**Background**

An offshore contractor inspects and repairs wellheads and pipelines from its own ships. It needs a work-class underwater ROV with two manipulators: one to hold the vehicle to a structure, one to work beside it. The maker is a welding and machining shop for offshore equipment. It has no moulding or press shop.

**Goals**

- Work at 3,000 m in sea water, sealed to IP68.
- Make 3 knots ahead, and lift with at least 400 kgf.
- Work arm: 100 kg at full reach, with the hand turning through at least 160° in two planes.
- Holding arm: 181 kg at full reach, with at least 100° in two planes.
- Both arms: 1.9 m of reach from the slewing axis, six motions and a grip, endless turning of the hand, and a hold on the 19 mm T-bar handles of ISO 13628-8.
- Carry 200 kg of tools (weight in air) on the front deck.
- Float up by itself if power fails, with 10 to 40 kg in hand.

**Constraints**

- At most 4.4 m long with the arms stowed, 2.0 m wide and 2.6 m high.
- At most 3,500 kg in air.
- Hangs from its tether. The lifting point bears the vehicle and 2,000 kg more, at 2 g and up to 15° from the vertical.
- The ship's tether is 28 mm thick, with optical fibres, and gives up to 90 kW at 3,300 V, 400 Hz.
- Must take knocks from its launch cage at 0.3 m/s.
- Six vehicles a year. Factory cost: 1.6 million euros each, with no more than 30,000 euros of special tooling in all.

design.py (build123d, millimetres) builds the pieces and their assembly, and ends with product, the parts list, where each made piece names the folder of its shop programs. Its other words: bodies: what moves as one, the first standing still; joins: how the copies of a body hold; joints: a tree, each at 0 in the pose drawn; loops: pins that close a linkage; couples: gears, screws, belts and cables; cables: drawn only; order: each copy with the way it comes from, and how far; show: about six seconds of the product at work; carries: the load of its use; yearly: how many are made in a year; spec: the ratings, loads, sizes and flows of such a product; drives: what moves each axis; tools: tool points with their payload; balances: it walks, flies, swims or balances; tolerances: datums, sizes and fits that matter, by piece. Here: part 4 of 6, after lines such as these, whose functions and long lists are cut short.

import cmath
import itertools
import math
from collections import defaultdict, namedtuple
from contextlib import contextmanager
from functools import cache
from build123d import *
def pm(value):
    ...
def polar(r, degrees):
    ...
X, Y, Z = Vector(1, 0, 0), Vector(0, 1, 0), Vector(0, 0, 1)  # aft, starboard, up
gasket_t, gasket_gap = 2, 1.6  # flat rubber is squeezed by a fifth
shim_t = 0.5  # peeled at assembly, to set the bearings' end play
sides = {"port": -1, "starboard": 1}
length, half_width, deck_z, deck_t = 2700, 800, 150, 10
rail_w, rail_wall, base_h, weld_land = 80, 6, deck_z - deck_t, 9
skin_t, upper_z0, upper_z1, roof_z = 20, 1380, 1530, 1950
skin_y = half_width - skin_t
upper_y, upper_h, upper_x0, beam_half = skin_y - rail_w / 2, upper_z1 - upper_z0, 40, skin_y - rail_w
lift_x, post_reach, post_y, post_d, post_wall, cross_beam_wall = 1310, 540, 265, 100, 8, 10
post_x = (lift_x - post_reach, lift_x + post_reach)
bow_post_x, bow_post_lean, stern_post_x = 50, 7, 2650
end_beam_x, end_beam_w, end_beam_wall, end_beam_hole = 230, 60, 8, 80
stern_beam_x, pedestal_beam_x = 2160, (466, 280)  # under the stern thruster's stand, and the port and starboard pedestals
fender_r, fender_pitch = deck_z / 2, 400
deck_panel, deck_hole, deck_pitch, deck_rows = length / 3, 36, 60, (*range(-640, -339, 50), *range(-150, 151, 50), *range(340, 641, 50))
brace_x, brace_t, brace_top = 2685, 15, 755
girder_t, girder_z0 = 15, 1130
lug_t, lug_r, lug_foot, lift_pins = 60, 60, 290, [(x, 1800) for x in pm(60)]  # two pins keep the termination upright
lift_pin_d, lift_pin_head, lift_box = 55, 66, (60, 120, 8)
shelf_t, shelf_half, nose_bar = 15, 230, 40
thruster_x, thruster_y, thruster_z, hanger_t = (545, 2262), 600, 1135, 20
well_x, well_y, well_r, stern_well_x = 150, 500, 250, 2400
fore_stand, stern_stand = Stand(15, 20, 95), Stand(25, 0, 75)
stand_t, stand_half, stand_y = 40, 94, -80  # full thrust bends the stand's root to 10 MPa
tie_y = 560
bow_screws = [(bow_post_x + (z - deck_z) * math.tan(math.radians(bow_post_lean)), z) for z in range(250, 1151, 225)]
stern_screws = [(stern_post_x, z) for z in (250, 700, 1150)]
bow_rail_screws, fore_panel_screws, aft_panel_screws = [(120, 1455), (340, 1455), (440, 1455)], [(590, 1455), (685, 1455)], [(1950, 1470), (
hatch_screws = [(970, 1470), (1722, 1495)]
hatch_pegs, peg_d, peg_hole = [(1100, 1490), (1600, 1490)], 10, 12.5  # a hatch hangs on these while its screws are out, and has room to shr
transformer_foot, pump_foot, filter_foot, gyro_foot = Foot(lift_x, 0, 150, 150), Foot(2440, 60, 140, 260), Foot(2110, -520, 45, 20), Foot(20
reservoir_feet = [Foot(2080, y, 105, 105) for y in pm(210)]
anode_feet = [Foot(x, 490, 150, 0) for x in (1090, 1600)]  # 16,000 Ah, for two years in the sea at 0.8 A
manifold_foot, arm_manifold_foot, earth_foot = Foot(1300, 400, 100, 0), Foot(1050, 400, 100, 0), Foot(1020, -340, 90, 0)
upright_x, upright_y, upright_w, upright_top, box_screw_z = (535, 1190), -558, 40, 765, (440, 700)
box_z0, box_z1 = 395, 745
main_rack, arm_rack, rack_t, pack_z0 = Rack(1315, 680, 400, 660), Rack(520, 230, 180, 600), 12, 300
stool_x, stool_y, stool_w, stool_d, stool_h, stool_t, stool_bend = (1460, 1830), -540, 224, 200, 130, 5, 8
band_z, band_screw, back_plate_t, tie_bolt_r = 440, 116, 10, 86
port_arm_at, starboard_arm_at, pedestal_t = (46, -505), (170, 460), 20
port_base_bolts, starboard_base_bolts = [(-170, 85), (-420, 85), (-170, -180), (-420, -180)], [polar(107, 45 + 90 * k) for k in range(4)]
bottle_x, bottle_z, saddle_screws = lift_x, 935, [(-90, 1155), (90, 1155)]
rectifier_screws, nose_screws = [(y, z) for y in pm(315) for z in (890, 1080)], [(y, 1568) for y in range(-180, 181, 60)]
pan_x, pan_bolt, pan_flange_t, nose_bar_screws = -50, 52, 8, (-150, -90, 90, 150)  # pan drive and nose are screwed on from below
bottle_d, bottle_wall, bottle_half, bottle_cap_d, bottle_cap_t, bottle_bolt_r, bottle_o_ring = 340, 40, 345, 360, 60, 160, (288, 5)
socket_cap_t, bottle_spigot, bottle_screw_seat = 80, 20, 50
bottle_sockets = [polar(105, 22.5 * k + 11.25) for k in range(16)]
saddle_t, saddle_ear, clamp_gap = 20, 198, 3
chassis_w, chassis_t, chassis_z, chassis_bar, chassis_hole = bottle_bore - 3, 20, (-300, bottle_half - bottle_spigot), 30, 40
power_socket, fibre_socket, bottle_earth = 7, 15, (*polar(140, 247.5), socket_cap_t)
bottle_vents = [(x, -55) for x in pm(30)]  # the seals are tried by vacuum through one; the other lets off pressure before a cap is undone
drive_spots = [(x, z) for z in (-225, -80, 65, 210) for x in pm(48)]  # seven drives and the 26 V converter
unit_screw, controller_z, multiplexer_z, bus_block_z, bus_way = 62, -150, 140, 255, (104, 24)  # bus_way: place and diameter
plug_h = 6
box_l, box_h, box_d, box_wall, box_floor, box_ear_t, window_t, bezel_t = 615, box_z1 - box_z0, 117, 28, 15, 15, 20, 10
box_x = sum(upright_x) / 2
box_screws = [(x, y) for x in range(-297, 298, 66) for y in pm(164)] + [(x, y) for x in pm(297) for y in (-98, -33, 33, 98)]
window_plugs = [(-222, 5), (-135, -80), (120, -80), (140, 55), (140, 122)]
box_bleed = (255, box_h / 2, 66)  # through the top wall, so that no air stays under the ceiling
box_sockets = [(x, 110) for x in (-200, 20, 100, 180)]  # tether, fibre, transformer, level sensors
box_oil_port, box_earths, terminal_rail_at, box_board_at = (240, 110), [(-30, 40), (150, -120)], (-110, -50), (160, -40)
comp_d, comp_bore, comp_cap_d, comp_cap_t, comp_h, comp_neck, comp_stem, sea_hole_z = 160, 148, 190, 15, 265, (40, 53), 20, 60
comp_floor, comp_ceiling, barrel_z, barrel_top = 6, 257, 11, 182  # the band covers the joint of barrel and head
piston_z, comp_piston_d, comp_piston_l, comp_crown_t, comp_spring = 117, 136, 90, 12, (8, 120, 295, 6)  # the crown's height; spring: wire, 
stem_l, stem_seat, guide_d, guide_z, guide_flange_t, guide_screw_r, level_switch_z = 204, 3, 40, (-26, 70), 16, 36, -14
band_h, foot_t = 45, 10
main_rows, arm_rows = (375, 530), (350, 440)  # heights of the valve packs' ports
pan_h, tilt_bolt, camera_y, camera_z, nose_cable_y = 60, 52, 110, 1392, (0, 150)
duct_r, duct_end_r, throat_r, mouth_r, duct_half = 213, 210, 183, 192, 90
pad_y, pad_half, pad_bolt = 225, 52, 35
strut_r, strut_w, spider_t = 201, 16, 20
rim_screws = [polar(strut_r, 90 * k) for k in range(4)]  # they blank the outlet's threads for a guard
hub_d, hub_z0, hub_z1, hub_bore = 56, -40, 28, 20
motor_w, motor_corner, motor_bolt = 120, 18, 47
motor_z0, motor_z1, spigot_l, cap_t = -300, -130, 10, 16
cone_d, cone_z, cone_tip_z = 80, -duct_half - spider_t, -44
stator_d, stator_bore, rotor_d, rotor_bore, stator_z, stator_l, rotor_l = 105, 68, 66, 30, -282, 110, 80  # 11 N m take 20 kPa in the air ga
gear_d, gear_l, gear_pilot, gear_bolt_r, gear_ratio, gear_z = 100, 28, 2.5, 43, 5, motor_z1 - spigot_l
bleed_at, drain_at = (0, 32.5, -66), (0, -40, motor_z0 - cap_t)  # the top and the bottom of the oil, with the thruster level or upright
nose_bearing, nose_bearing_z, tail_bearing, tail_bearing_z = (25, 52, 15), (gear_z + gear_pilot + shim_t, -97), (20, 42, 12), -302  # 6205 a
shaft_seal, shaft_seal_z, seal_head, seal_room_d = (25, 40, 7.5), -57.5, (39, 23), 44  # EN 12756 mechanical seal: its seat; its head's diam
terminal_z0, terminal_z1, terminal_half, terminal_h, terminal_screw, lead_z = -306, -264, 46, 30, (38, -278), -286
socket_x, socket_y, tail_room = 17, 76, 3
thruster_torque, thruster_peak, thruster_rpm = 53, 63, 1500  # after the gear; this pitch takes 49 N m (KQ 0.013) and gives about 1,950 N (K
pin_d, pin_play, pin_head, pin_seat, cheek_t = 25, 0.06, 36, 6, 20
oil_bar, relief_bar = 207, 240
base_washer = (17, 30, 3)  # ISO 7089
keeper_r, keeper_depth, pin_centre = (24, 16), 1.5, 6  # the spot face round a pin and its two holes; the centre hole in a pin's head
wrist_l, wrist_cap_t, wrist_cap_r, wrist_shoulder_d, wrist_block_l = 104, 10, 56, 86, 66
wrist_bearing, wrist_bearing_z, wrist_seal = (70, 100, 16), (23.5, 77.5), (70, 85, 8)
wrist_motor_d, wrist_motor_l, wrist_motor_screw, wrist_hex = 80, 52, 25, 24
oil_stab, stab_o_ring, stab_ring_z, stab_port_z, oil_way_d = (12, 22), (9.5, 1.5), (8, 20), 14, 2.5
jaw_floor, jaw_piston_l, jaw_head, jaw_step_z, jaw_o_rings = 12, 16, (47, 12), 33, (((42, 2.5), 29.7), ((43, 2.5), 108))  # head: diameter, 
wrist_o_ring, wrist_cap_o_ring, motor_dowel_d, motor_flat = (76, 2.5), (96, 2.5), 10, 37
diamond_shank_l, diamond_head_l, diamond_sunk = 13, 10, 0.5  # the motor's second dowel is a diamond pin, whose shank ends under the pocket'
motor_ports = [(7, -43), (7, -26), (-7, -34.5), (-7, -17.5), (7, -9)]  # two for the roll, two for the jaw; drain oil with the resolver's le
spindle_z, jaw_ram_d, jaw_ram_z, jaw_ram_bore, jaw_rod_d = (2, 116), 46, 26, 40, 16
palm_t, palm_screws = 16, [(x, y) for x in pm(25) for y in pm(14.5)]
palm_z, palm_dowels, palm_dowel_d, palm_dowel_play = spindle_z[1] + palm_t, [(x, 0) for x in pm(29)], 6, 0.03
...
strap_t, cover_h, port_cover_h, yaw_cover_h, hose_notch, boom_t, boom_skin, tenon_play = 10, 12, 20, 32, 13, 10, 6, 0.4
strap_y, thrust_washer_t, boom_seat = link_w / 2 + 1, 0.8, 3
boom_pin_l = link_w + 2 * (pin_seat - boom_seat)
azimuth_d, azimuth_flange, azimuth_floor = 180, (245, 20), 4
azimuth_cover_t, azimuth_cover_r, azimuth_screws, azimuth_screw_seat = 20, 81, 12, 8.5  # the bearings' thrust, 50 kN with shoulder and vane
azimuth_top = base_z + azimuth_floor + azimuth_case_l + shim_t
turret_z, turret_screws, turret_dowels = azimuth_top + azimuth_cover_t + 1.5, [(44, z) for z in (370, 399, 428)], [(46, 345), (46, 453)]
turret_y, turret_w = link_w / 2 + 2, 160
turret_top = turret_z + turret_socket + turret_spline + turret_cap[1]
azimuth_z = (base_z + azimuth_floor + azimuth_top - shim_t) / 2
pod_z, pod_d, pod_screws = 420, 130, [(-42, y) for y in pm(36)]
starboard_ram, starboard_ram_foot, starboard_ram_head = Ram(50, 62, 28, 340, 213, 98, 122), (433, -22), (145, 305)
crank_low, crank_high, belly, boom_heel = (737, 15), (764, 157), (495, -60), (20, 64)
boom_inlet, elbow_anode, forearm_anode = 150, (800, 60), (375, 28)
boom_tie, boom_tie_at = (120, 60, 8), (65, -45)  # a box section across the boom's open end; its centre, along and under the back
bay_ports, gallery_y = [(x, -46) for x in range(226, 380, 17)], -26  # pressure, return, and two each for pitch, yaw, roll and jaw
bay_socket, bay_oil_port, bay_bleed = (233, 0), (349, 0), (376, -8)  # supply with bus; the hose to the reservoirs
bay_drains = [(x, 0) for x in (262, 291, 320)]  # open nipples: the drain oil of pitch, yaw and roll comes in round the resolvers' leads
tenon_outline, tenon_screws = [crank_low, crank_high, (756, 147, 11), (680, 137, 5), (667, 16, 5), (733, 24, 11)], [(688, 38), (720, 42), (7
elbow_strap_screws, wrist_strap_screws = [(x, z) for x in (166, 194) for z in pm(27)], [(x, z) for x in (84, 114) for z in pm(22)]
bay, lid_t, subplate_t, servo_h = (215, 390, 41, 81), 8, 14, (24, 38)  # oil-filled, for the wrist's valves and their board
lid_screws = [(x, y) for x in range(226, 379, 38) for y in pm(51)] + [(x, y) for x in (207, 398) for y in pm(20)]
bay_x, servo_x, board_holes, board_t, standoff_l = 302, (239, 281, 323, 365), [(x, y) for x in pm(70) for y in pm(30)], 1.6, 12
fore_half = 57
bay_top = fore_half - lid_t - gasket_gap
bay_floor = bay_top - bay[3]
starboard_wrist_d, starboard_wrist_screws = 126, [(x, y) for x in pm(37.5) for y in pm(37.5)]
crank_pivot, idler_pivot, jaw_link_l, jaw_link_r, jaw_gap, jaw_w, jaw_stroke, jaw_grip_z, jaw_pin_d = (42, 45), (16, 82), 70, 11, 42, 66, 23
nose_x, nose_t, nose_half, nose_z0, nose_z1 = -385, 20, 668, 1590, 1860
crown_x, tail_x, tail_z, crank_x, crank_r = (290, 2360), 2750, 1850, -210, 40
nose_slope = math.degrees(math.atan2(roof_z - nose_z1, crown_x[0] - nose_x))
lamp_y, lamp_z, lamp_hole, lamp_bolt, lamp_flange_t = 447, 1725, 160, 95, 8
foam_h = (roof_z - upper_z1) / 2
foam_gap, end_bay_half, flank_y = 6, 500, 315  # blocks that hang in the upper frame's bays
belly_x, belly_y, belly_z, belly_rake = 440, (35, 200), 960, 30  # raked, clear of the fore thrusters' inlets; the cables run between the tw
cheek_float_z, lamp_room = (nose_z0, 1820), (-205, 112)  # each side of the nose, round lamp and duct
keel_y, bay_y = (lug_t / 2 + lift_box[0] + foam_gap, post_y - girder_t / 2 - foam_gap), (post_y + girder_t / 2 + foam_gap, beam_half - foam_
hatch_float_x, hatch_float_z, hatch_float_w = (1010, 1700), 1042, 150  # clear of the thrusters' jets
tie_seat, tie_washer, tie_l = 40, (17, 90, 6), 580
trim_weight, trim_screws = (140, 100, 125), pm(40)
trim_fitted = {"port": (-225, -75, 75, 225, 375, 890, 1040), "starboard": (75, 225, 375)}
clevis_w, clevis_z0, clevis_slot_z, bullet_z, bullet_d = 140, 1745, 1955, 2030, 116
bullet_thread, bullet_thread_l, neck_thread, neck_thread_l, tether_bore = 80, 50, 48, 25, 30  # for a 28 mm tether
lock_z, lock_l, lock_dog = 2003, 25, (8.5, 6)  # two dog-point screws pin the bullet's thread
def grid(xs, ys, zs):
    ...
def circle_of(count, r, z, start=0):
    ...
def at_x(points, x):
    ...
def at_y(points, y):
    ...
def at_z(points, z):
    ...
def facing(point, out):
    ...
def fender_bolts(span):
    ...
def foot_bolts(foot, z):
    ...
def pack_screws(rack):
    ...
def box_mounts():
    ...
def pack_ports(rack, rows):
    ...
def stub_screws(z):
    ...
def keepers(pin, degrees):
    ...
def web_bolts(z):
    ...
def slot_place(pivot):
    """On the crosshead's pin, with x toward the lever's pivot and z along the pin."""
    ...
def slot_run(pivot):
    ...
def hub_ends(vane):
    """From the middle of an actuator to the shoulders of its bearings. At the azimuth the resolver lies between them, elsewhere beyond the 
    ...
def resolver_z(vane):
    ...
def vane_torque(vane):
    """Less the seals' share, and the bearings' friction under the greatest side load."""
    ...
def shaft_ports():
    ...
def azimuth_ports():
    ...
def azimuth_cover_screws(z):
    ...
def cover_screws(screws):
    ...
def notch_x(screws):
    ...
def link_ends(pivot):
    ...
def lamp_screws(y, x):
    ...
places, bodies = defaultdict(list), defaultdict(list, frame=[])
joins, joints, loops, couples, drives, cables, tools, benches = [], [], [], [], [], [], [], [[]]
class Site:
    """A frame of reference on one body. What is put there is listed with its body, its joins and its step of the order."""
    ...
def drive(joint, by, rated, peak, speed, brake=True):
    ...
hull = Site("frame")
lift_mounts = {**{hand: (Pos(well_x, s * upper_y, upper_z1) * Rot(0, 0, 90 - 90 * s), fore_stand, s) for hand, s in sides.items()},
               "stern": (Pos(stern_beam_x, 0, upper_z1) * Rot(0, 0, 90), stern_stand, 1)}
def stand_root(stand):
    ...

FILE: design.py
def weld_frame():
    """MIG-welded in a jig, from the base up."""
    across, low, high = Rot(0, 0, 90), base_h / 2, upper_z0 + upper_h / 2
    rail_y = half_width - rail_w / 2
    bow = hull.put("Base end rail", Pos(rail_w / 2, 0, low) * across)
    rails = [hull.put("Base side rail", Pos(length / 2, s * rail_y, low) * Rot(0, 0, 90 - 90 * s), weld=bow) for s in pm(1)]
    stern = hull.put("Base end rail", Pos(length - rail_w / 2, 0, low) * Rot(0, 0, -90), weld=rails)
    stringers = [hull.put("Stringer", Pos(length / 2, s * post_y, low) * Rot(0, 0, 90 + 90 * s), weld=[bow, stern]) for s in pm(1)]
    outriggers = [[], [], []]  # under each deck panel
    for y, pedestal_x, *ends in zip(pm((rail_y + post_y) / 2), pedestal_beam_x, rails, stringers):
        for x in (pedestal_x, *post_x):
            outriggers[int(x // deck_panel)].append(hull.put("Outrigger", Pos(x, y, low) * across, weld=ends))
    fore, middle, aft = [hull.put(name, Pos(0, 0, base_h), weld=rails + stringers + under) for name, under in zip(("Fore deck", "Middle deck", "Aft deck"), outriggers)]
    hull.put("Port pedestal", Pos(*port_arm_at, deck_z) * Rot(0, 0, 180), weld=fore)
    hull.put("Starboard pedestal", Pos(*starboard_arm_at, deck_z), weld=fore)
    uprights = [hull.put("Upright", Pos(x, upright_y), weld=floor) for x, floor in zip(upright_x, (fore, middle))]
    hull.put("Box shelf", Pos(0, upright_y - upright_w / 2, box_z0 - 15), -Y, weld=uprights)
    hull.put("Main rack", Pos(main_rack.x, main_rack.y), weld=middle)
    hull.put("Arm rack", Pos(arm_rack.x, arm_rack.y), weld=fore)
    for x in stool_x:
        floor = middle if x < 2 * deck_panel else aft
        hull.put("Stool", Pos(x, stool_y, deck_z), weld=floor)
        hull.put("Stool back", Pos(x, stool_y + stool_d / 2), weld=floor)
    posts = [[hull.put("Post", Pos(x, y), weld=floor) for y in pm(post_y)] for x, floor in zip(post_x, (fore, aft))]
    hull.put("Rectifier plate", Pos(post_x[1] + post_d / 2, 0), X, weld=posts[1])
    bow_posts = [hull.put(f"{hand.title()} bow post", Pos(bow_post_x, s * upper_y, deck_z) * Rot(0, bow_post_lean, 0), weld=fore) for hand, s in sides.items()]
    stern_posts = [hull.put("Stern post", Pos(stern_post_x, s * upper_y) * Rot(0, 0, 90 - 90 * s), weld=aft) for s in pm(1)]
    hull.put("Stern brace", Pos(brace_x - brace_t, 0), weld=[aft, *stern_posts])
    uppers = [hull.put(f"{hand.title()} upper rail", Pos(0, y), weld=under) for hand, y, *under in zip(sides, pm(upper_y), bow_posts, stern_posts)]
    beams = [hull.put("Cross beam", Pos(x, 0, high) * across, weld=uppers + under) for x, under in zip(post_x, posts)]
    ends = [hull.put("End beam", Plane((end_beam_x, 0, high), Y, X).location, weld=uppers), hull.put("Stern beam", Pos(stern_beam_x, 0, high) * across, weld=uppers)]
    spine = hull.put("Lift beam", Pos(lift_x, 0), weld=beams)
    for s, rail, *pair in zip(pm(1), uppers, *posts):
        hull.put("Lift box", Pos(lift_x, s * (lug_t + lift_box[0]) / 2, high), weld=[spine, *beams])
        hull.put("Girder", Pos(lift_x, s * post_y - girder_t / 2), weld=beams + pair)
        outward = Rot(0, 0, 90 - 90 * s)
        for x in thruster_x:
            hull.put("Thruster hanger", Pos(x, s * thruster_y, upper_z0 - hanger_t) * outward, -Z, weld=rail)
    for (place, stand, s), under in zip(lift_mounts.values(), [*uppers, ends[1]]):
        wedge, plate = ("Stand foot", "Thruster stand") if stand is fore_stand else ("Stern stand foot", "Stern stand")
        foot = hull.put(wedge, place, weld=under)
        hull.put(plate, place * stand_root(stand) * Pos(0, stand_t / 2) * Rot(0, 0, 90 - 90 * s), weld=foot)
    hull.put("Nose shelf", Pos(0, 0, upper_z1), weld=ends[0])


def fit_fenders():
    for piece, x, y, turn, span in (("Side fender", length / 2, half_width, 0, length), ("Side fender", length / 2, -half_width, 180, length),
                                    ("End fender", 0, 0, 90, 2 * beam_half), ("End fender", length, 0, -90, 2 * beam_half)):
        site = hull.at(Pos(x, y, fender_r) * Rot(0, 0, turn))
        site.put(piece, way=Y)
        site.fit("Screw M10x35", grid(fender_bolts(span), -rail_wall, 0), -Y, before=[-rail_w * Y])


def fit_trim():
    """Foam under the fore and middle decks, and lead on the stringers."""
    for piece in ("Port bow float", "Port skid float", "Starboard bow float", "Starboard skid float", "Centre float"):
        hull.put(piece, way=-Z, glue="Fore deck-1")
    hull.put("Middle float", way=-Z, glue="Middle deck-1")
    for hand, s in sides.items():
        for x in trim_fitted[hand]:
            site = hull.at(Pos(length / 2 + x, s * (post_y - rail_w / 2), fender_r) * Rot(0, 0, 90 + 90 * s))
            site.put("Trim weight", way=-Z)
            site.fit("Screw M10x35", grid(trim_screws, -rail_wall, 0), -Y, before=[-rail_w * Y])


weld_frame()
fit_fenders()
fit_trim()


boards = []  # the tops of the plugs: in the bottle, in the junction box, in the forearm


def fit_board(piece, site):
    """A board on four spacers, over the face z = 0."""
    site.fit("Standoff", at_z(board_holes, 0), Z)
    site.put(piece, Pos(0, 0, standoff_l))
    site.fit("Screw M3x6", at_z(board_holes, standoff_l + board_t), Z)
    boards.append(site.at(Pos(0, 0, standoff_l + board_t + plug_h)))


def earth_stud(site, point, out):
    site.fit("Earth lug", [point], out)
    site.fit("Screw M6x8", [Vector(point) + out * 1.5], out)


def stand_on_deck(piece, foot, way):
    over_brace = [640 * Z, -foot.y / 3 * Y, 900 * X]
    hull.put(piece, Pos(foot.x, foot.y, deck_z), way, 1200 if way != Z else 150)
    for point in foot_bolts(foot, deck_z + foot_t):
        hull.fit("Screw M10x20", [point], Z, before=over_brace if abs(point[0] - stern_beam_x) < rail_w else ())


def fit_bottle():
    site = hull.at(Plane((bottle_x, 0, bottle_z), -X, Y).location)
    chassis = site.at(Pos(0, chassis_t / 2))
    stations = [site.at(Rot(0, 90 - 90 * s, 0) * Pos(0, 0, post_y + girder_t / 2)) for s in pm(1)]
    with site.bench("bottle", [-55 * Y, 1500 * Z]):
        tube = site.put("Bottle tube")
        for cap, end in (("Blind cap", site.at(Rot(0, 180, 0))), ("Socket cap", site)):
            with end.bench(cap.lower(), Z, 2 * bottle_half):
                end.put(cap, Pos(0, 0, bottle_half))
                end.put("Bottle O ring", Pos(0, 0, bottle_half + 0.39 * bottle_o_ring[1]), -Z)
                if end is site:
                    sockets = at_z(bottle_sockets, bottle_half + socket_cap_t)
                    site.fit("Fibre connector", [sockets.pop(fibre_socket)], Z)
                    site.fit("Power connector", [sockets.pop(power_socket)], Z)
                    site.fit("Connector", sockets, Z)
                    for piece, spot in zip(("Vacuum plug", "Bottle relief valve"), at_z(bottle_vents, bottle_half + socket_cap_t)):
                        site.fit(piece, [spot], Z)
                    earth_stud(site.at(Pos(0, 0, bottle_half)), bottle_earth, Z)
                    chassis.put("Chassis bar", way=-Z)
                    chassis.fit("Screw M8x45", grid(pm(50), chassis_bar / 2, chassis_z[1] - chassis_bar), -Z)
                    plate = chassis.put("Chassis plate", way=-Y)
                    chassis.fit("Screw M8x35", grid(pm(20), -chassis_t, chassis_z[1] - chassis_bar / 2), -Y)
                    for turn in (0, 180):
                        site.at(Rot(0, 0, turn)).put("Gap pad", way=X, glue=plate)
                    units = [(piece, (x, 0, z), X, Y) for piece, (x, z) in zip(["Converter"] + 7 * ["Thruster drive"], drive_spots)]
                    for piece, spot, along, out in [*units, ("Multiplexer", (0, -chassis_t, multiplexer_z), X, -Y), ("Bus block", (0, -chassis_t, bus_block_z), Z, -Y)]:
                        seat = chassis.at(Plane(spot, along, out).location)
                        seat.put(piece)
                        seat.fit("Screw M5x12", grid(0, pm(unit_screw), 5), Z)
                    fit_board("Controller board", chassis.at(Plane((0, -chassis_t, controller_z), X, -Y).location))
            end.fit("Screw M8x65", circle_of(8, bottle_bolt_r, bottle_half + bottle_screw_seat), Z)
        for station in stations:
            station.put("Bottle saddle", way=Y)
            station.put("Bottle strap", way=-Y, clamp=tube)
            station.fit("Screw M10x55", grid(pm(saddle_ear), -35, saddle_t / 2), -Y)
    for station in stations:
        station.fit("Screw M12x35", [(x, z - bottle_z, saddle_t) for x, z in saddle_screws], Z)
    return site, chassis


def fit_junction_box():
    site = hull.at(Plane((box_x, upright_y - upright_w / 2, box_z0 + box_h / 2), X, -Y).location)
    pane = box_d + gasket_gap
    with site.bench("junction box"):
        site.put("Junction box")
        for piece, spots in (("High-voltage connector", box_sockets[::2]), ("Fibre connector", box_sockets[1:2]), ("Connector", box_sockets[3:]), ("Oil nipple", [box_oil_port])):
            site.fit(piece, at_z(spots, 0), -Z)
        earth_stud(site, (*box_earths[0], box_floor), Z)
        earth_stud(site, (*box_earths[1], 0), -Z)
        site.put("Terminal rail", Pos(*terminal_rail_at, box_floor))
        site.fit("Screw M5x12", [(terminal_rail_at[0] + x, terminal_rail_at[1], box_floor + 5) for x in pm(120)], Z)
        fit_board("Valve board", site.at(Pos(*box_board_at, box_floor)))
        site.put("Window gasket", Pos(0, 0, box_d + gasket_gap / 2))
        site.put("Window", Pos(0, 0, pane))
        site.put("Window bezel", Pos(0, 0, pane + window_t))
        site.fit("Sunk screw M6x40", at_z(box_screws, pane + window_t + bezel_t), Z)
        for piece, spots in (("Fill plug", window_plugs[:2]), ("Relief valve", window_plugs[2:3]), ("Bleed plug", window_plugs[3:])):
            site.fit(piece, at_z(spots, pane + window_t), Z)
        site.fit("Bleed plug", [box_bleed], Y)
    site.fit("Screw M8x25", at_z(box_mounts(), box_ear_t), Z)
    return site


def fit_compensator(x):
    site = hull.at(Pos(x, stool_y, deck_z + stool_h))
    with site.bench(f"compensator at {x}"):
        site.put("Compensator base")
        site.put("Stem guide")
        site.fit("Sunk screw M5x20", circle_of(3, guide_screw_r, 0, 30), -Z)
        site.fit("Level switch", [(0, guide_d / 2, level_switch_z)], Y)
        site.put("Compensator barrel")
        site.put("Compensator spring", Pos(0, 0, comp_floor))
        with site.bench(f"piston at {x}"):
            site.put("Compensator piston")
            site.put("Level stem", way=-Z)
            site.fit("Sunk screw M8x25", [(0, 0, piston_z)], Z)
        site.put("Diaphragm")
        site.put("Compensator head")
        site.fit("Oil nipple", [(0, 0, comp_h + comp_neck[1])], Z)
    site.fit("Compensator rod", circle_of(4, tie_bolt_r, comp_h + 10, 45), Z, 300)
    site.fit("Nut M8", circle_of(4, tie_bolt_r, comp_h, 45), Z)
    site.fit("Nut M8", circle_of(4, tie_bolt_r, -stool_t, 45), -Z, 62, before=[-600 * Y])
    hull.put("Compensator band", Pos(x, stool_y, band_z), -Y)
    hull.fit("Screw M8x50", grid((x - band_screw, x + band_screw), stool_y + 60, band_z), -Y)


def fit_cameras():
    base = hull.at(Pos(pan_x, 0, upper_z1))
    pan = base.at(body="camera pan")
    head = pan.at(Pos(0, 0, camera_z - upper_z1))
    tilt = head.at(body="camera tilt")
    drive("camera pan", base.step([base.copy("Pan drive"), pan.copy("Pan flange")], -Z), 20, 30, 30)
    base.fit("Screw M6x20", grid(pm(pan_bolt), pm(pan_bolt), -pan_flange_t), -Z)
    drive("camera tilt", head.step([head.copy("Tilt drive"), tilt.copy("Tilt shaft")], -Z), 20, 30, 30)
    pan.fit("Screw M6x20", grid(pm(tilt_bolt), 0, -pan_h - 23), -Z)
    for y in pm(camera_y):
        tilt.put("Camera", Pos(0, y), -X)
    tilt.fit("Screw M6x20", grid(pm(20), pm(camera_y), -56), -Z)
    pan.joint("camera pan", base, Z, (-60, 60))
    tilt.joint("camera tilt", pan, Y, (-72, 18))
    return tilt


for anode_foot in anode_feet:
    stand_on_deck("Anode", anode_foot, Z)
stand_on_deck("Oil manifold", manifold_foot, Z)
stand_on_deck("Oil manifold", arm_manifold_foot, Z)
stand_on_deck("Earth bar", earth_foot, Z)
hull.fit("Beam grommet", grid(end_beam_x, nose_cable_y, upper_z0 + upper_h / 2), X)
stand_on_deck("Transformer", transformer_foot, -X)
bottle, bottle_chassis = fit_bottle()
stand_on_deck("Pump set", pump_foot, Z)
for reservoir_foot in reservoir_feet:
    stand_on_deck("Reservoir", reservoir_foot, Z)
stand_on_deck("Filter", filter_foot, Z)
stand_on_deck("Navigator", gyro_foot, Z)
hull.put("Rectifier", Pos(post_x[1] + post_d / 2 + rack_t, 0), X)
hull.fit("Screw M10x20", at_x(rectifier_screws, post_x[1] + post_d / 2 + rack_t + foot_t), X)
for pack, pack_rack, pack_rows in (("Main valve pack", main_rack, main_rows), ("Arm valve pack", arm_rack, arm_rows)):
    rack_site = hull.at(Pos(pack_rack.x, pack_rack.y))
    rack_site.put(pack, way=-Y, travel=150)
    rack_site.fit("Screw M10x20", at_y(pack_screws(pack_rack), -foot_t), -Y)
    rack_site.fit("Hose fitting", pack_ports(pack_rack, pack_rows), -Y)
junction_box = fit_junction_box()
for compensator_x in stool_x:
    fit_compensator(compensator_x)
cameras = fit_cameras()


def fit_thruster(name, centre, outlet, pad, way):
    """A ducted thruster with its outlet and its pad toward the directions given."""
    site = hull.at(Plane(centre, x_dir=pad.cross(outlet), z_dir=outlet).location)
    spin, motor = site.at(Rot(0, 0, -30), name + " rotor"), site.at(body=name + " motor")
    corners = grid(pm(motor_bolt), pm(motor_bolt), 0)
    with hull.bench(name, way):
        housing = site.put("Motor housing")
        stator = site.put("Thruster stator", Pos(0, 0, stator_z), glue=housing)
        with site.bench(name + " nose"):
            cone = site.put("Output cone")
            site.put("Shaft seal", Pos(0, 0, shaft_seal_z), -Z, press=cone)
            site.put("Motor O ring", Pos(0, 0, motor_z1 - 4.7), -Z)
            site.fit("Oil plug", [bleed_at], Y)
            with site.bench(name + " shaft", -Z):
                shaft = spin.put("Thruster shaft")
                site.bearing("Nose bearing", spin, Pos(0, 0, nose_bearing_z[0]), -Z, shaft)
                site.put("Bearing spacer", Pos(0, 0, nose_bearing_z[0] + nose_bearing[2]))
                site.bearing("Nose bearing", spin, Pos(0, 0, nose_bearing_z[1]), Z, shaft)
                spin.put("Shaft seal head", press=shaft)
            site.put("Nose shim", Pos(0, 0, gear_z + gear_pilot), -Z)
            _, carrier, sun = site.step([site.copy("Gear ring"), spin.copy("Gear carrier"), motor.copy("Gear sun")], -Z)
            site.fit("Screw M5x30", circle_of(4, gear_bolt_r, gear_z - gear_l + 7), -Z)
        site.put("Spider", Pos(0, 0, cone_z))
        site.fit("Screw M6x55", at_z(corners, -duct_half), Z)
        with site.bench(name + " rotor", -Z):
            shaft = motor.put("Rotor shaft")
            rotor = motor.put("Thruster rotor", Pos(0, 0, stator_z + (stator_l - rotor_l) / 2), glue=shaft)
            site.bearing("Tail bearing", motor, Pos(0, 0, tail_bearing_z), -Z, shaft)
        with site.bench(name + " tail", -Z):
            site.put("Motor cap")
            site.put("Motor O ring", Pos(0, 0, motor_z0 + 4.7))
            site.put("Motor shim", Pos(0, 0, tail_bearing_z - shim_t))
            site.fit("Oil plug", [drain_at], -Z)
        site.fit("Screw M6x30", at_z(corners, motor_z0 - cap_t), -Z)
        spin.put("Shaft key", way=X)
        spin.put("Propeller")
        spin.put("Spinner", Pos(0, 0, hub_z1))
        spin.fit("Screw M8x50", [(0, 0, hub_z1 + 14)], Z)
        site.put("Terminal gasket", Plane((0, (motor_w + gasket_gap) / 2, 0), X, -Y).location, Y)
        terminal = site.at(Pos(0, gasket_gap))
        terminal.put("Terminal block", way=Y)
        terminal.fit("Screw M5x40", grid(pm(terminal_screw[0]), motor_w / 2 + terminal_h, terminal_screw[1]), Y)
        terminal.fit("Connector", grid(pm(socket_x), socket_y, terminal_z0), -Z)
        terminal.fit("Oil nipple", [(0, socket_y, terminal_z1)], Z)
        site.put("Duct")
        site.fit("Screw M8x35", circle_of(3, strut_r, cone_z, 90), -Z)
        site.fit("Sunk screw M6x20", at_z(rim_screws, duct_half), Z)
    screw, plate_t = ("Screw M12x60", stand_t) if pad != Z else ("Screw M12x40", hanger_t)
    site.fit(screw, grid(pm(pad_bolt), pad_y + plate_t, pm(pad_bolt)), Y)
    spin.joint(name, site, Z, at=(0, 0, cone_z))
    motor.joint(motor.body, site, Z, at=(0, 0, stator_z + stator_l / 2))
    couples.append({"follows": motor.body, "drive": name, "ratio": gear_ratio, "between": [sun, carrier], "unit": True})
    drive(name, [stator, rotor], thruster_torque, thruster_peak, thruster_rpm * 6, brake=False)
    return site


thrusters = {}
for hand, s in sides.items():
    for end, x, aft in (("fore", thruster_x[0], 1), ("aft", thruster_x[1], -1)):
        thrusters[hand, end] = fit_thruster(f"{hand} {end} thruster", (x, s * thruster_y, thruster_z), Vector(aft, s, 0).normalized(), Z, s * Y)
for hand, (mount, lift_stand, s) in lift_mounts.items():
    canted = Plane(mount * stand_root(lift_stand) * Pos(0, -pad_y, lift_stand.height) * Rot(0, s * lift_stand.twist, 0))
    thrusters[hand, "lift"] = fit_thruster(f"{hand} lift thruster", canted.origin, canted.z_dir, canted.y_dir, canted.z_dir)


rams, notches = {}, {}


def raised(angle):
    return Rot(0, -angle, 0)


def pin_through(site, piece, centre, span, out=Y, down=0, cap="Pin cap", screw="Sunk screw M8x20"):
    """A headed pin from one side; its cap and screw from the other. down: how far they are lowered to get there."""
    far = [Vector(centre) - out * span / 2]
    far_way, near_way = [[s * 40 * out, down * Z] if down else [] for s in pm(1)]
    site.fit(piece, [Vector(centre) + out * span / 2], out, span, near_way)
    site.fit(cap, far, -out, before=far_way)
    site.fit(screw, far, -out, before=far_way)


def fit_stubs(site, cheek, points, out):
    """Stub pins are pressed into a cheek from its inner face and screwed to it, before the cheek goes on."""
    for point in points:
        seat = site.at(facing(point, out))
        seat.put("Stub pin", way=-Z, travel=60, press=cheek)
        seat.fit("Sunk screw M8x20", stub_screws(-cheek_t), -Z)


def bolt_down(base, screw, bolts, z):
    """An arm's bolts come in from ahead, past its sides."""
    for s in pm(1):
        for piece, seat in (("Washer M16", z), (screw, z + base_washer[2])):
            base.fit(piece, [(x, y, seat) for x, y in bolts if s * y > 0], Z, before=[50 * s * Y, 900 * X])


def push(bore, bar=oil_bar, rod=0):
    """Newtons of a piston."""
    return bar / 10 * math.pi / 4 * (bore ** 2 - rod ** 2)


def fit_ram(name, ram, base, foot, link, head, axis=Y, way=None):
    """A cylinder from a pin on one link to a pin on the next; it is laid in from way, or along itself."""
    a, b, across = Vector(base.point(foot)), Vector(link.point(head)), Vector(base.way(axis))
    barrel = Site(f"{name.lower()} barrel", Plane(a, b - a, (b - a).cross(across)).location)
    rod, out = barrel.at(Pos((b - a).length, 0), f"{name.lower()} rod"), (b - a).length - ram.closed
    parts = [barrel.copy(f"{name} barrel"), rod.copy(f"{name} rod")]
    (base if way else barrel).step(parts, way or -X)
    rams[name] = barrel
    barrel.joint(f"{name.lower()} ram swing", base, Y, (-70, 70))
    rod.joint(f"{name.lower()} ram stroke", barrel, X, (round(-out, 2), round(ram.stroke - out, 2)), "slide")
    loops.append({"between": [rod.body, link.body], "at": rod.point(), "axis": rod.way(Y)})
    return parts


def ram_drive(joint, parts, ram, pivot, foot, head, speed, lifts=True):
    """Rated with the arm stretched out: the way that lifts, or else the weaker way. pivot and foot lie on one link, head on the next."""
    line = complex(*head) - complex(*foot) + complex(*pivot)
    lever = (complex(*head).conjugate() * line).imag / abs(line)
    torque = push(ram.bore, rod=0 if lifts and lever > 0 else ram.rod) * abs(lever) / 1000
    drive(joint, parts, torque, torque * relief_bar / oil_bar, speed)


def fit_wrist(hand, block, face_x, screws, torque, stroke, head, cylinder, pipe):
    """Roll motor, spindle and jaw cylinder on a wrist block, with the palm and the crosshead."""
    site = block.at(Pos(face_x, 0) * Rot(0, 90, 0))
    roll, piston = site.at(body=f"{hand} palm"), site.at(body=f"{hand} jaw piston")
    # The round dowel places the motor. The diamond pin's lands face across the line between the two: they take the torque, and leave the holes' distance free.
    for pin, x, depth in (("Dowel 10x20", -wrist_motor_screw, 10), ("Diamond pin 10x23", wrist_motor_screw, diamond_shank_l + diamond_sunk)):
        site.fit(pin, [(x, 0, -wrist_motor_l - depth)], Z, before=[wrist_motor_l * Z], press=f"{hand.title()} wrist block-1")
    motor = site.step([site.copy("Wrist motor"), roll.copy("Wrist motor shaft")])
    site.fit("Screw M8x16", grid(0, pm(wrist_motor_screw), 8 - wrist_block_l), -Z)
    site.fit(pipe, at_y(motor_ports, -motor_flat), -Y, 60)
    site.put("Wrist O ring", Pos(0, 0, 4.7))
    site.put(f"{hand.title()} wrist housing")
    site.fit("Screw M8x70", at_z(screws, 10 - wrist_block_l), -Z)
    with site.bench(f"{hand} spindle"):
        spindle = roll.put("Wrist spindle")
        for z, way in zip(wrist_bearing_z, (-Z, Z)):
            site.bearing("Wrist bearing", roll, Pos(0, 0, z), way, spindle)
        with site.bench(f"{hand} jaw cylinder"):
            ram = site.step([roll.copy(f"{cylinder} cylinder"), piston.copy(f"{cylinder} piston")])
            for piece, (_, z), way in zip(("Jaw foot O ring", "Jaw head O ring"), jaw_o_rings, (-Z, Z)):
                roll.put(piece, Pos(0, 0, z), way)
            for z in stab_ring_z[::-1]:
                roll.put("Stem O ring", Pos(0, 0, z), -Z)
    site.put("Arm shim", Pos(0, 0, wrist_bearing_z[1] + wrist_bearing[2]))
    with site.bench(f"{hand} wrist cap"):
        cap = site.put(f"{hand.title()} wrist cap")
        site.put("Wrist seal", Pos(0, 0, wrist_l + wrist_cap_t - 3 - wrist_seal[2]), -Z, press=cap)
        site.put("Wrist cap O ring", Pos(0, 0, wrist_l - 4.7), -Z)
    site.fit("Sunk screw M5x20", circle_of(4, wrist_cap_r, wrist_l + wrist_cap_t), Z)
    palm, piston = roll.at(Pos(0, 0, palm_z)), piston.at(Pos(0, 0, palm_z))
    palm.fit("Dowel 6x20", at_z(palm_dowels, -palm_t - 10), Z, press=spindle)
    palm_copy = palm.put(f"{hand.title()} palm")
    palm.fit("Screw M6x20", at_z(palm_screws, -7), Z)
    crosshead = piston.put(head)
    roll.joint(f"{hand} wrist roll", site, Z)
    drive(f"{hand} wrist roll", motor, torque, torque * relief_bar / oil_bar, 210)
    piston.joint(f"{hand} jaw", roll, Z, (0, stroke), "slide", at=(0, 0, -50))
    drive(f"{hand} jaw", ram, push(jaw_ram_bore, rod=jaw_rod_d), push(jaw_ram_bore, relief_bar, jaw_rod_d), 25)
    return palm, palm_copy, piston, crosshead


def fit_slider(piece, lever, piston, pivot):
    """It turns on the crosshead's pin, and slides in a slot that points at the lever's pivot."""
    slider = lever.at(slot_place(pivot), f"{lever.body} slider")
    slider.put(piece)
    slider.joint(slider.body, lever, X, (-slot_play, round(slot_run(pivot) + slot_play, 2)), "slide")
    loops.append({"between": [slider.body, piston.body], "at": slider.point(), "axis": slider.way(Z)})


def fit_claw(block):
    palm, palm_copy, piston, crosshead = fit_wrist("port", block, port_block_x + wrist_block_l, port_wrist_screws, 205, claw_stroke, "Claw crosshead", "Jaw", "Long stand pipe")
    pivot = Vector(claw_pivot[0], 0, claw_pivot[1])
    thumbs = palm.at(Rot(0, 0, 180))
    for name, half, y, spacer in (("thumb", thumbs, thumb_y, "Thumb spacer"), ("finger", palm, tine_y, "Inner claw spacer")):
        for hand, s in (("left", 1), ("right", -1)):
            finger = half.at(Pos(0, s * y), f"port {hand} {name}")
            with finger.bench(finger.body, X):
                tine = finger.put("Claw finger")
                finger.fit("Claw bush", [pivot - Y * finger_t / 2], Y, press=tine)
                fit_slider("Claw slider", finger, piston, claw_pivot)
            finger.joint(finger.body, palm, Y, (0, 41), at=pivot)
        half.put(spacer, facing(pivot + Y * (finger_t / 2 - y + 0.2), Y), X)
    for s in pm(1):
        beside = s * (thumb_y + finger_t / 2 + 0.2) * Y
        thumbs.at(body=piston.body).put("Slider spacer", facing(Vector(cross_pin_x, 0, cross_pin_z) + beside, s * Y), X)
        thumbs.put("Outer claw spacer", facing(pivot + beside, s * Y), X)
    piston.fit("Dowel 12x70", grid(pm(cross_pin_x), -35, cross_pin_z), Y, before=[20 * Y], press=crosshead)
    palm.fit("Dowel 20x100", grid(pm(pivot.X), -50, pivot.Z), Y, press=palm_copy)
    tools.append({"on": palm_copy, "at": palm.point((0, 0, claw_grip_z)), "payload_kg": 181})


def fit_yoke_cheek(yoke, hand, s):
    with yoke.bench(f"{hand.lower()} yoke cheek", s * Y):
        fit_stubs(yoke, yoke.put(f"{hand} yoke cheek"), at_y([port_shoulder], s * yoke_w / 2), s * Y)
    yoke.fit("Sunk screw M12x40", at_y(yoke_screws, s * yoke_w / 2), s * Y)


def fit_yaw_fork(knuckle, piece, s):
    with knuckle.bench(piece.lower(), s * Z):
        fit_stubs(knuckle, knuckle.put(piece), at_z([yaw_trunnion, (port_knuckle_l, 0)], s * port_upper_w / 2), s * Z)

def fit_port_arm():
    base = hull.at(Pos(*port_arm_at) * Rot(0, 0, 180))
    yoke = base.at(body="port yoke")
    upper = yoke.at(Pos(port_shoulder[0], 0, port_shoulder[1]) * raised(port_pose["shoulder"]), "port upper arm")
    fore = upper.at(Pos(port_upper_l, 0) * raised(port_pose["elbow"]), "port forearm")
    knuckle = fore.at(Pos(port_fore_l, 0) * raised(port_pose["wrist pitch"]), "port knuckle")
    block = knuckle.at(Pos(port_knuckle_l, 0), "port wrist")
    links = [base, yoke, upper, fore, knuckle, block]
    for (name, span), on, link, axis in zip(port_range.items(), links, links[1:], (Z, -Y, -Y, -Y, Z)):
        link.joint(f"port {name}", on, axis, span, at=(0, 0, sum(yoke_z) / 2 * (link is yoke)))
    hands, level, half = (("Left", 1), ("Right", -1)), sum(yoke_z) / 2, port_upper_w / 2
    shoulder_foot, shoulder_head, elbow_from, elbow_to, pitch_from, pitch_to = at_y([port_shoulder_foot, port_shoulder_head, elbow_foot, elbow_head, pitch_foot, pitch_head], 0)

    with base.bench("port arm", X, 900):
        base.put("Port base plate", Pos(0, 0, base_z))
        webs = {y: base.put("Port base web", Pos(0, y)) for y in web_y}
        for y, web in webs.items():
            base.fit("Dowel 16x50", grid(web_dowels, y, base_z + 50.5), -Z, press=web)
        base.fit("Screw M12x40", web_bolts(base_z + 14), -Z)
        with base.bench("port yoke"):
            hub = yoke.put("Yoke block")
            for z, out in zip(yoke_z, (-Z, Z)):
                yoke.fit("Pivot bush", [(0, 0, z)], out, press=hub)
            ram = fit_ram("Port azimuth", azimuth_ram, base, (*azimuth_foot, level), yoke, (*azimuth_lever, level), Z, -X)
            ram_drive("port azimuth", ram, azimuth_ram, (0, 0), azimuth_foot, azimuth_lever, 20, lifts=False)
            pin_through(yoke, "Yoke pin", (*azimuth_lever, level), yoke_w, Z)
        with base.bench("port base lid"):
            base.put("Port base lid", Pos(0, 0, base_top - base_plate_t))
            base.put("Hose guard", Pos(0, 0, base_top))
            base.fit("Screw M6x45", at_z(guard_screws, base_top - base_plate_t), -Z)
        base.fit("Screw M12x40", web_bolts(base_top - 14), Z)
        for y, web in webs.items():
            base.fit("Dowel 16x50", grid(web_dowels, y, base_top - 50.5), Z, press=web)
        for centre in ((0, 0), azimuth_foot):
            pin_through(base, "Base pin", (*centre, level), base_top - base_z, Z)
        fit_yoke_cheek(yoke, *hands[0])
        with upper.bench("port upper arm", -Y):
            cheek = upper.put("Right upper cheek")
            ties = [upper.put(piece, way=Y, weld=cheek) for piece in ("Shoulder tie", "Elbow tie")]
            cheeks = [cheek, upper.put("Left upper cheek", way=Y, weld=ties)]
            upper.put("Hose loop", weld=upper.put("Upper arm back", weld=cheeks))
            upper.fit("Arm grommet", [(back_hose_way[0], 0, 55)], Z, 20, before=[100 * X])
            for s, cheek in zip(pm(1), cheeks):
                upper.fit("Pivot bush", [(0, s * half, 0)], s * Y, press=cheek)
        fit_yoke_cheek(yoke, *hands[1])
        yoke.fit("Dowel 16x180", at_y(yoke_dowels, -90), Y, press=hub)
        ram = fit_ram("Port shoulder", port_shoulder_ram, yoke, shoulder_foot, upper, shoulder_head, way=X)
        ram_drive("port shoulder", ram, port_shoulder_ram, port_shoulder, port_shoulder_foot, port_shoulder_head, 15)
        pin_through(yoke, "Yoke pin", shoulder_foot, yoke_w)
        pin_through(upper, "Arm pin", shoulder_head, port_upper_w)

        with upper.bench("port forearm", [-15 * Z, 700 * X.rotate(Axis.Y, 5.5)]):
            cheek = fore.put("Right fore cheek")
            ties = [fore.put("Forearm tie", way=Y, weld=cheek), fore.put("Wrist tie", Pos(port_fore_l, 0) * raised(wrist_tie_slope), Y, weld=cheek)]
            cheeks = [cheek, fore.put("Left fore cheek", way=Y, weld=ties)]
            for s, cheek in zip(pm(1), cheeks):
                fore.fit("Pivot bush", grid((0, port_fore_l), s * port_fore_w / 2, 0), s * Y, press=cheek)
            fore.put("Forearm ridge")
            fore.fit("Screw M6x30", grid(ridge_screws, 0, 50 + ridge_t), Z)
            ram = fit_ram("Port pitch", pitch_ram, fore, pitch_from, knuckle, pitch_to, way=X.rotate(Axis.Y, -20))
            ram_drive("port wrist pitch", ram, pitch_ram, (port_fore_l, 0), pitch_foot, pitch_head, 30)
            pin_through(fore, "Forearm pin", pitch_from, forearm_pin_l, cap="Forearm pin cap", screw="Sunk screw M6x20")
            ram = fit_ram("Port elbow", elbow_ram, upper, elbow_from, fore, elbow_to)
            ram_drive("port elbow", ram, elbow_ram, (port_upper_l, 0), elbow_foot, elbow_head, 20)
            pin_through(fore, "Forearm pin", elbow_to, forearm_pin_l, cap="Forearm pin cap", screw="Sunk screw M6x20")
        pin_through(upper, "Arm pin", (port_upper_l, 0, 0), port_upper_w)
        pin_through(upper, "Arm pin", elbow_from, port_upper_w)

        with knuckle.bench("port hand", X):
            with block.bench("port wrist"):
                tongue = block.put("Port wrist block")
                for s in pm(1):
                    block.fit("Pivot bush", [(0, 0, s * port_fore_w / 2)], s * Z, press=tongue)
                fit_claw(block)
            reach = Vector(port_knuckle_l, yaw_lever) - Vector(*yaw_trunnion)
            barrel = rams["Port yaw"] = knuckle.at(Plane(yaw_trunnion, reach, Z).location, "port yaw barrel")
            rod, out = barrel.at(Pos(reach.length, 0), "port yaw rod"), round(reach.length - yaw_ram.closed, 2)
            ram = barrel.step([barrel.copy("Port yaw barrel"), rod.copy("Port yaw rod")], -X)
            ram_drive("port wrist yaw", ram, yaw_ram, (port_knuckle_l, 0), yaw_trunnion, (0, yaw_lever), 30, lifts=False)
            barrel.joint("port yaw ram swing", knuckle, Z, (-30, 30))
            rod.joint("port yaw ram stroke", barrel, X, (-out, yaw_ram.stroke - out), "slide")
            loops.append({"between": [rod.body, block.body], "at": rod.point(), "axis": rod.way(Z)})
            block.fit("Dowel 16x90", [(0, yaw_lever, -45)], Z, press=tongue)
            fit_yaw_fork(knuckle, "Front yaw fork", 1)
            for hand, s in hands:
                knuckle.put(f"{hand} knuckle ear", way=s * Y)
            fit_yaw_fork(knuckle, "Rear yaw fork", -1)
            for s in pm(1):
                knuckle.fit("Screw M8x25", at_z(fork_screws, s * (half - 9)), s * Z)
        pin_through(knuckle, "Arm pin", (0, 0, 0), port_upper_w)
        pin_through(knuckle, "Arm pin", pitch_to, port_upper_w)
        knuckle.put("Wrist hood")
        knuckle.fit("Screw M6x16", at_z(hood_screws, half + hood_t), Z)
        for link, spot, width in ((yoke, keepers(port_shoulder_foot, 160)[1], yoke_w - 2 * keeper_depth), (upper, keepers(port_shoulder_head, 170)[1], port_upper_w - 2 * keeper_depth),
                                  (fore, fore_cheek_holes[0], port_fore_w), (knuckle, keepers((0, 0), 0)[1], port_upper_w - 2 * keeper_depth)):
            link.fit("Button anode", at_y([spot], -width / 2), -Y)
    bolt_down(base, "Screw M16x50", port_base_bolts, base_z + base_plate_t)
    return links


port_links = fit_port_arm()


def fit_vane(size, vane, joint, fixed, turning, place, speed):
    """A vane actuator is closed up on the bench, with its resolver, bearings and seals, and slid into its seat as one."""
    seat = fixed.at(place)
    shaft, (low, high) = Site(turning.body, Plane(seat.point(), turning.way(X), seat.way(Z)).location), hub_ends(vane)
    ends, sensor = (("upper", seat, high), ("lower", seat.at(Rot(180, 0, 0)), -low)), Pos(0, 0, resolver_z(vane))
    with seat.bench(f"starboard {joint} actuator"):
        case, rotor = seat.step([seat.copy(f"{size} actuator"), shaft.copy(f"{size} actuator shaft")])
        if vane is not azimuth_vane:
            for _, end, shoulder in ends:
                end.put("Vane bush", Pos(0, 0, shoulder), press=case)
        seat.step([seat.copy(f"{size} resolver stator", sensor, glue=case), shaft.copy(f"{size} resolver rotor", sensor, glue=rotor)])
        for name, end, shoulder in ends:
            if vane is azimuth_vane:
                end.bearing("Azimuth bearing", shaft, Pos(0, 0, shoulder), Z, rotor)
                face = end.at(Pos(0, 0, shoulder + vane.bearing[2]))
                with face.bench(f"{name} azimuth gland"):
                    gland = face.put("Azimuth gland")
                    face.put("Azimuth seal", Pos(0, 0, azimuth_gland_l - azimuth_seal[2]), press=gland)
                    face.put("Azimuth O ring", Pos(0, 0, 4.7))
            else:
                end.put("Joint seal", Pos(0, 0, link_w / 2 - vane_seal[2]), press=case)
        if vane is not azimuth_vane:
            shaft.fit("Banjo", shaft_ports(), -Z)
    if vane is azimuth_vane:
        seat.fit("Short stand pipe", azimuth_ports(), -X, 60)
    drive(f"starboard {joint}", [case, rotor], vane_torque(vane), vane_torque(vane) * relief_bar / oil_bar, speed)


def fit_straps(joint, size, site, axis, toward, screws, port_cover):
    for s in pm(1):
        face = site.at(Plane(s * axis * strap_y, toward, s * axis).location)
        face.put(f"{size} thrust washer", Pos(0, 0, -thrust_washer_t - 0.1))
        face.put(f"{size} strap")
        face.fit("Sunk screw M10x25", at_z(screws, strap_t), Z)
        face.put(port_cover if s < 0 else f"{size} strap cover", Pos(0, 0, strap_t))
        face.fit("Screw M4x12", at_z(cover_screws(screws), strap_t + cover_h / 2), Z, before=[yaw_cover_h * Z])
        if s < 0:
            notches[joint] = face.at(Pos(notch_x(screws), 0, strap_t + hose_notch / 2))


def fit_parallel_gripper(block):
    palm, palm_copy, piston, crosshead = fit_wrist("starboard", block, starboard_block_x + wrist_block_l, starboard_wrist_screws, 205, jaw_stroke, "Crosshead", "Short jaw", "Short stand pipe")
    crank_at, idler_at = at_y([crank_pivot, idler_pivot], 0)
    for name, half in (("lower", palm), ("upper", palm.at(Rot(0, 0, 180)))):
        crank, idler, jaw = [half.at(body=f"starboard {name} {part}") for part in ("crank", "idler", "finger")]
        for link, piece, pivot, way in ((crank, "Jaw crank", crank_pivot, X), (idler, "Jaw idler", idler_pivot, Z)):
            with link.bench(link.body, way):
                link.fit("Link bush", at_y(link_ends(pivot), -link_bush[2] / 2), Y, 50, press=link.put(piece))
                if link is crank:
                    fit_slider("Jaw slider", crank, piston, crank_pivot)
        half.at(body=piston.body).fit("Dowel 10x40", [(cross_pin_x, -20, cross_pin_z)], Y, before=[20 * Y], press=crosshead)
        half.fit("Dowel 12x65", at_y([crank_pivot, idler_pivot], -32.5), Y, press=palm_copy)
        finger = jaw.put("Jaw")
        tip = jaw.at(Pos(0, 0, jaw_link_l))
        tip.fit("Dowel 12x65", at_y([crank_pivot, idler_pivot], -32.5), Y, press=finger)
        crank.joint(crank.body, palm, Y, (0, 46), at=crank_at)
        idler.joint(idler.body, palm, Y, (0, 46), at=idler_at)
        tip.joint(jaw.body, crank, Y, (-46, 0), at=crank_at)
        loops.append({"between": [idler.body, jaw.body], "at": tip.point(idler_at), "axis": tip.way(Y)})
    tools.append({"on": palm_copy, "at": palm.point((0, 0, jaw_grip_z)), "payload_kg": 100})


def fit_starboard_arm():
    base = hull.at(Pos(*starboard_arm_at) * Rot(0, 0, 180))
    turret = base.at(body="starboard turret")
    upper = turret.at(Pos(starboard_shoulder[0], 0, starboard_shoulder[1]) * raised(starboard_pose["shoulder"]), "starboard upper arm")
    fore = upper.at(Pos(starboard_upper_l, 0) * raised(starboard_pose["elbow"]), "starboard forearm")
    knuckle = fore.at(Pos(starboard_fore_l, 0) * raised(starboard_pose["wrist pitch"]), "starboard knuckle")
    block = knuckle.at(Pos(starboard_knuckle_l, 0), "starboard wrist")
    links = [base, turret, upper, fore, knuckle, block]
    for (name, span), on, link, axis in zip(starboard_range.items(), links, links[1:], (Z, -Y, -Y, -Y, Z)):
        link.joint(f"starboard {name}", on, axis, span, at=(0, 0, azimuth_z * (link is turret)))
    foot, head, shoulder = at_y([starboard_ram_foot, starboard_ram_head, starboard_shoulder], 0)

    def along(start, end):
        return Pos(start[0], 0, start[1]) * raised(math.degrees(math.atan2(end[1] - start[1], end[0] - start[0])))

    with base.bench("starboard arm", X, 900):
        base.put("Azimuth housing")
        fit_vane("Azimuth", azimuth_vane, "azimuth", base, turret, Pos(0, 0, azimuth_z), 30)
        base.put("Azimuth shim", Pos(0, 0, azimuth_top - shim_t))
        base.put("Azimuth cover", Pos(0, 0, azimuth_top))
        base.fit("Screw M8x30", azimuth_cover_screws(azimuth_top + azimuth_cover_t - azimuth_screw_seat), Z)
        hub = turret.put("Turret block")
        turret.put("Turret cap", Pos(0, 0, turret_top))
        turret.fit("Sunk screw M12x30", [(0, 0, turret_top)], Z, before=[100 * Z])
        turret.put("Valve pod", way=-X)
        turret.fit("Screw M8x40", at_z(pod_screws, turret_top + 28), Z, before=[100 * Z])
        for hand, s in (("Left", 1), ("Right", -1)):
            turret.put(f"{hand} turret cheek", way=s * Y)
            turret.fit("Sunk screw M12x40", at_y(turret_screws, s * turret_w / 2), s * Y)
        turret.fit("Dowel 16x160", at_y(turret_dowels, -turret_w / 2), Y, press=hub)

        with upper.bench("starboard upper arm", X):
            plate = upper.put("Right boom plate")
            tie = upper.put("Boom tie", along(boom_heel, crank_high) * Pos(boom_tie_at[0], 0, boom_tie_at[1]), Y, weld=plate)
            plates = [plate, upper.put("Left boom plate", way=Y, weld=tie)]
            upper.put("Boom back", along(boom_heel, crank_high) * Pos(0, 0, -boom_skin), weld=plates)
            upper.put("Boom belly", along(belly, crank_low), -Z, weld=plates)
            upper.put("Elbow housing", way=Vector(*polar(1, 7)).rotate(Axis.X, 90))
            for s, plate in zip(pm(1), plates):
                upper.fit("Sunk screw M10x25", at_y(tenon_screws, s * link_w / 2), s * Y)
                upper.fit("Pivot bush", [(0, s * link_w / 2, 0)], s * Y, press=plate)
            fit_vane("Elbow", elbow_vane, "elbow", upper, fore, Plane((starboard_upper_l, 0, 0), -X, Y).location, 35)
            upper.fit("Button anode", at_y([elbow_anode], -link_w / 2), -Y)
        pin_through(turret, "Turret pin", shoulder, turret_w)
        ram = fit_ram("Starboard shoulder", starboard_ram, upper, foot, turret, head, way=-Z)
        ram_drive("starboard shoulder", ram, starboard_ram, starboard_shoulder, starboard_ram_head, starboard_ram_foot, 25)
        pin_through(upper, "Boom pin", foot, boom_pin_l)
        pin_through(turret, "Turret pin", head, turret_w)

        with fore.bench("starboard forearm", X):
            fore.put("Forearm body")
            fore.put("Subplate", Pos(0, 0, bay_floor))
            for x in servo_x:
                fore.put("Servo valve", Pos(x, 0, bay_floor + subplate_t))
            fore.fit("Screw M5x45", grid(servo_x, pm(14), bay_floor + subplate_t + servo_h[0]), Z)
            fore.put("Forearm gasket", Pos(0, 0, bay_top + gasket_gap / 2))
            with fore.bench("forearm lid"):
                fore.put("Forearm lid", Pos(0, 0, fore_half - lid_t))
                fit_board("Valve board", fore.at(Pos(bay_x, 0, fore_half - lid_t) * Rot(180, 0, 0)))
            for piece, spots in (("Small fitting", bay_ports), ("Connector", [bay_socket]), ("Oil nipple", [*bay_drains, bay_oil_port]), ("Oil plug", [bay_bleed]), ("Button anode", [forearm_anode])):
                fore.fit(piece, at_y(spots, -strap_y), -Y)
            fore.fit("Sunk screw M4x16", at_z(lid_screws, fore_half), Z)
        fit_straps("elbow", "Elbow", fore, Y, X, elbow_strap_screws, "Elbow port cover")

        with knuckle.bench("starboard knuckle", X):
            knuckle.put("Wrist knuckle")
            fit_vane("Knuckle", wrist_vane, "wrist pitch", knuckle, fore, Plane((0, 0, 0), X, Y).location, 45)
            fit_vane("Knuckle", wrist_vane, "wrist yaw", knuckle, block, Plane((starboard_knuckle_l, 0, 0), -X, Z).location, 45)
        fit_straps("pitch", "Wrist", fore.at(Pos(starboard_fore_l, 0)), Y, -X, wrist_strap_screws, "Pitch port cover")
        with block.bench("starboard wrist", X):
            block.put("Starboard wrist block")
            fit_parallel_gripper(block)
        fit_straps("yaw", "Wrist", block, Z, X, wrist_strap_screws, "Yaw cover")
    bolt_down(base, "Screw M16x40", starboard_base_bolts, base_z + azimuth_flange[1])
    return links


starboard_links = fit_starboard_arm()


def fit_lift_point():
    site = hull.at(Pos(lift_x, 0))
    with site.bench("lifting termination"):
        for piece in ("Lift clevis", "Lift bullet", "Tether neck"):
            site.put(piece)
        for s in pm(1):
            site.fit("Lock screw", [(0, s * (bullet_thread / 2 + 0.5 + lock_l - lock_dog[1]), lock_z)], s * Y)
    for centre in at_y(lift_pins, 0):
        pin_through(site, "Lift pin", centre, clevis_w, down=600, cap="Lift pin cap")


def fit_floats():
    """The blocks are bonded into one with epoxy, lowered into the frame and drawn down on the cross beams by four rods."""
    lowers, tops = [], []
    with hull.bench("floats", Z, 900):
        for piece in ("Fore float", "Aft float"):
            lowers.append(hull.put(piece, Pos(0, 0, upper_z1), glue=lowers))
            tops.append(hull.put(piece, Pos(0, 0, upper_z1 + foam_h), glue=[lowers[-1], *tops]))
        bays = [hull.put(piece, way=-Z, glue=above) for piece, above in zip(("Fore bay float", "Aft bay float"), lowers)]
        for s in pm(1):
            hull.put("Belly float", Pos(0, s * sum(belly_y) / 2), -Z, glue=bays[0])
        for flip in (0, 1):
            turned = Rot(180 * flip, 0, 0)
            bay_float = hull.put("Side float", Pos(0, -flip * sum(bay_y)), -Z, glue=lowers)
            hull.put("Flank float", Pos(0, 0, (upper_z0 + girder_z0) / 2) * turned, -Z, glue=bay_float)
            keel = hull.put("Keel float", Pos(0, -flip * sum(keel_y), (upper_z1 + girder_z0) / 2), -Z, glue=lowers)
            hull.put("Keel float", Pos(0, -flip * sum(keel_y), girder_z0), -Z, glue=keel)
            hull.put("Well float", Pos(0, 0, upper_z1 + foam_h / 2) * turned, Z, 450, glue=keel)
        tails = [hull.put("Stern float", Pos(0, y0 + k * (skin_y - well_r) / 2), X, glue=[lowers[1], tops[1]]) for y0 in (-skin_y, well_r) for k in range(2)]
        for y, above in zip(pm((well_r + end_bay_half) / 2), tails[1:]):
            hull.put("Quarter float", Pos(0, y), -Z, glue=[lowers[1], above])
        tongue = [hull.put("Nose float", Pos(0, y), -X, glue=[lowers[0], tops[0]]) for y in (-shelf_half, 0)]
        for turn, beside in zip((180, 0), tongue):
            hull.put("Cheek float", Pos(0, 0, sum(cheek_float_z) / 2) * Rot(turn, 0, 0), glue=beside)
        hull.put("Nose roof", Pos(crown_x[0], 0, roof_z) * Rot(0, -nose_slope, 0), glue=tongue)
    seat = roof_z - tie_seat
    for x, y in itertools.product(post_x, pm(tie_y)):
        hull.fit("Float washer", [(x, y, seat)], Z)
        with hull.bench(f"tie rod {len(places['Tie rod']) + 1}"):
            hull.fit("Tie rod", [(x, y, seat + 27)], Z)
            hull.fit("Nut M16", [(x, y, seat + tie_washer[2])], Z)
        hull.fit("Nut M16", [(x, y, upper_z0)], -Z)
    return tops


def fit_skin(floats):
    for hand, s in sides.items():
        out, face = s * Y, s * half_width
        hull.put("Upper panel", Pos(0, min(face, s * skin_y)), out, glue=floats)
        for piece, screw, screws in (("bow plate", "Screw M6x18", bow_screws + bow_rail_screws), ("stern plate", "Screw M8x16", stern_screws),
                                     ("fore panel", "Screw M6x18", fore_panel_screws), ("aft panel", "Screw M6x18", aft_panel_screws)):
            hull.put(f"{hand.title()} {piece}", way=out)
            for point in at_y(screws, s * (skin_y - rail_wall)):
                hull.fit(screw, [point], -out, before=[-out * rail_w] + [(900 - point[2]) * Z] * (point[2] < 900))
        hull.fit("Dowel 10x20", at_y(hatch_pegs, s * (skin_y - rail_wall)), out, press=f"{hand.title()} upper rail-1")
        with hull.bench(f"{hand} hatch", out):
            hatch = hull.put(f"{hand.title()} hatch")
            blocks = [hull.put("Hatch float", Pos(0, s * upper_y, hatch_float_z + k * hatch_float_w), -out, glue=hatch) for k in (0.5, 1.5)]
            hull.put("Hatch float", Pos(0, s * (beam_half - hatch_float_w / 2), hatch_float_z + rail_w / 2) * Rot(90, 0, 0), -out, glue=blocks[0])
        hull.fit("Hatch button", at_y(hatch_screws, face), out)
        hull.fit("Sunk screw M6x30", at_y(hatch_screws, face), out)


def fit_nose():
    with hull.bench("nose", -X):
        hull.put("Nose plate", Pos(nose_x, 0))
        hull.put("Nose bar", Pos(nose_x + nose_t, 0), X)
        hull.fit("Screw M6x45", at_x(nose_screws, nose_x + nose_t + nose_bar - 7), X)
        for y in pm(lamp_y):
            hull.put("Lamp", Plane((nose_x + nose_t, y, lamp_z), -Y, -X).location, X)
            hull.fit("Screw M6x20", lamp_screws(y, nose_x + nose_t + lamp_flange_t), X)
    hull.fit("Screw M10x35", grid(nose_x + nose_t + nose_bar / 2, nose_bar_screws, upper_z1), -Z)


fit_nose()
fit_skin(fit_floats())
fit_lift_point()
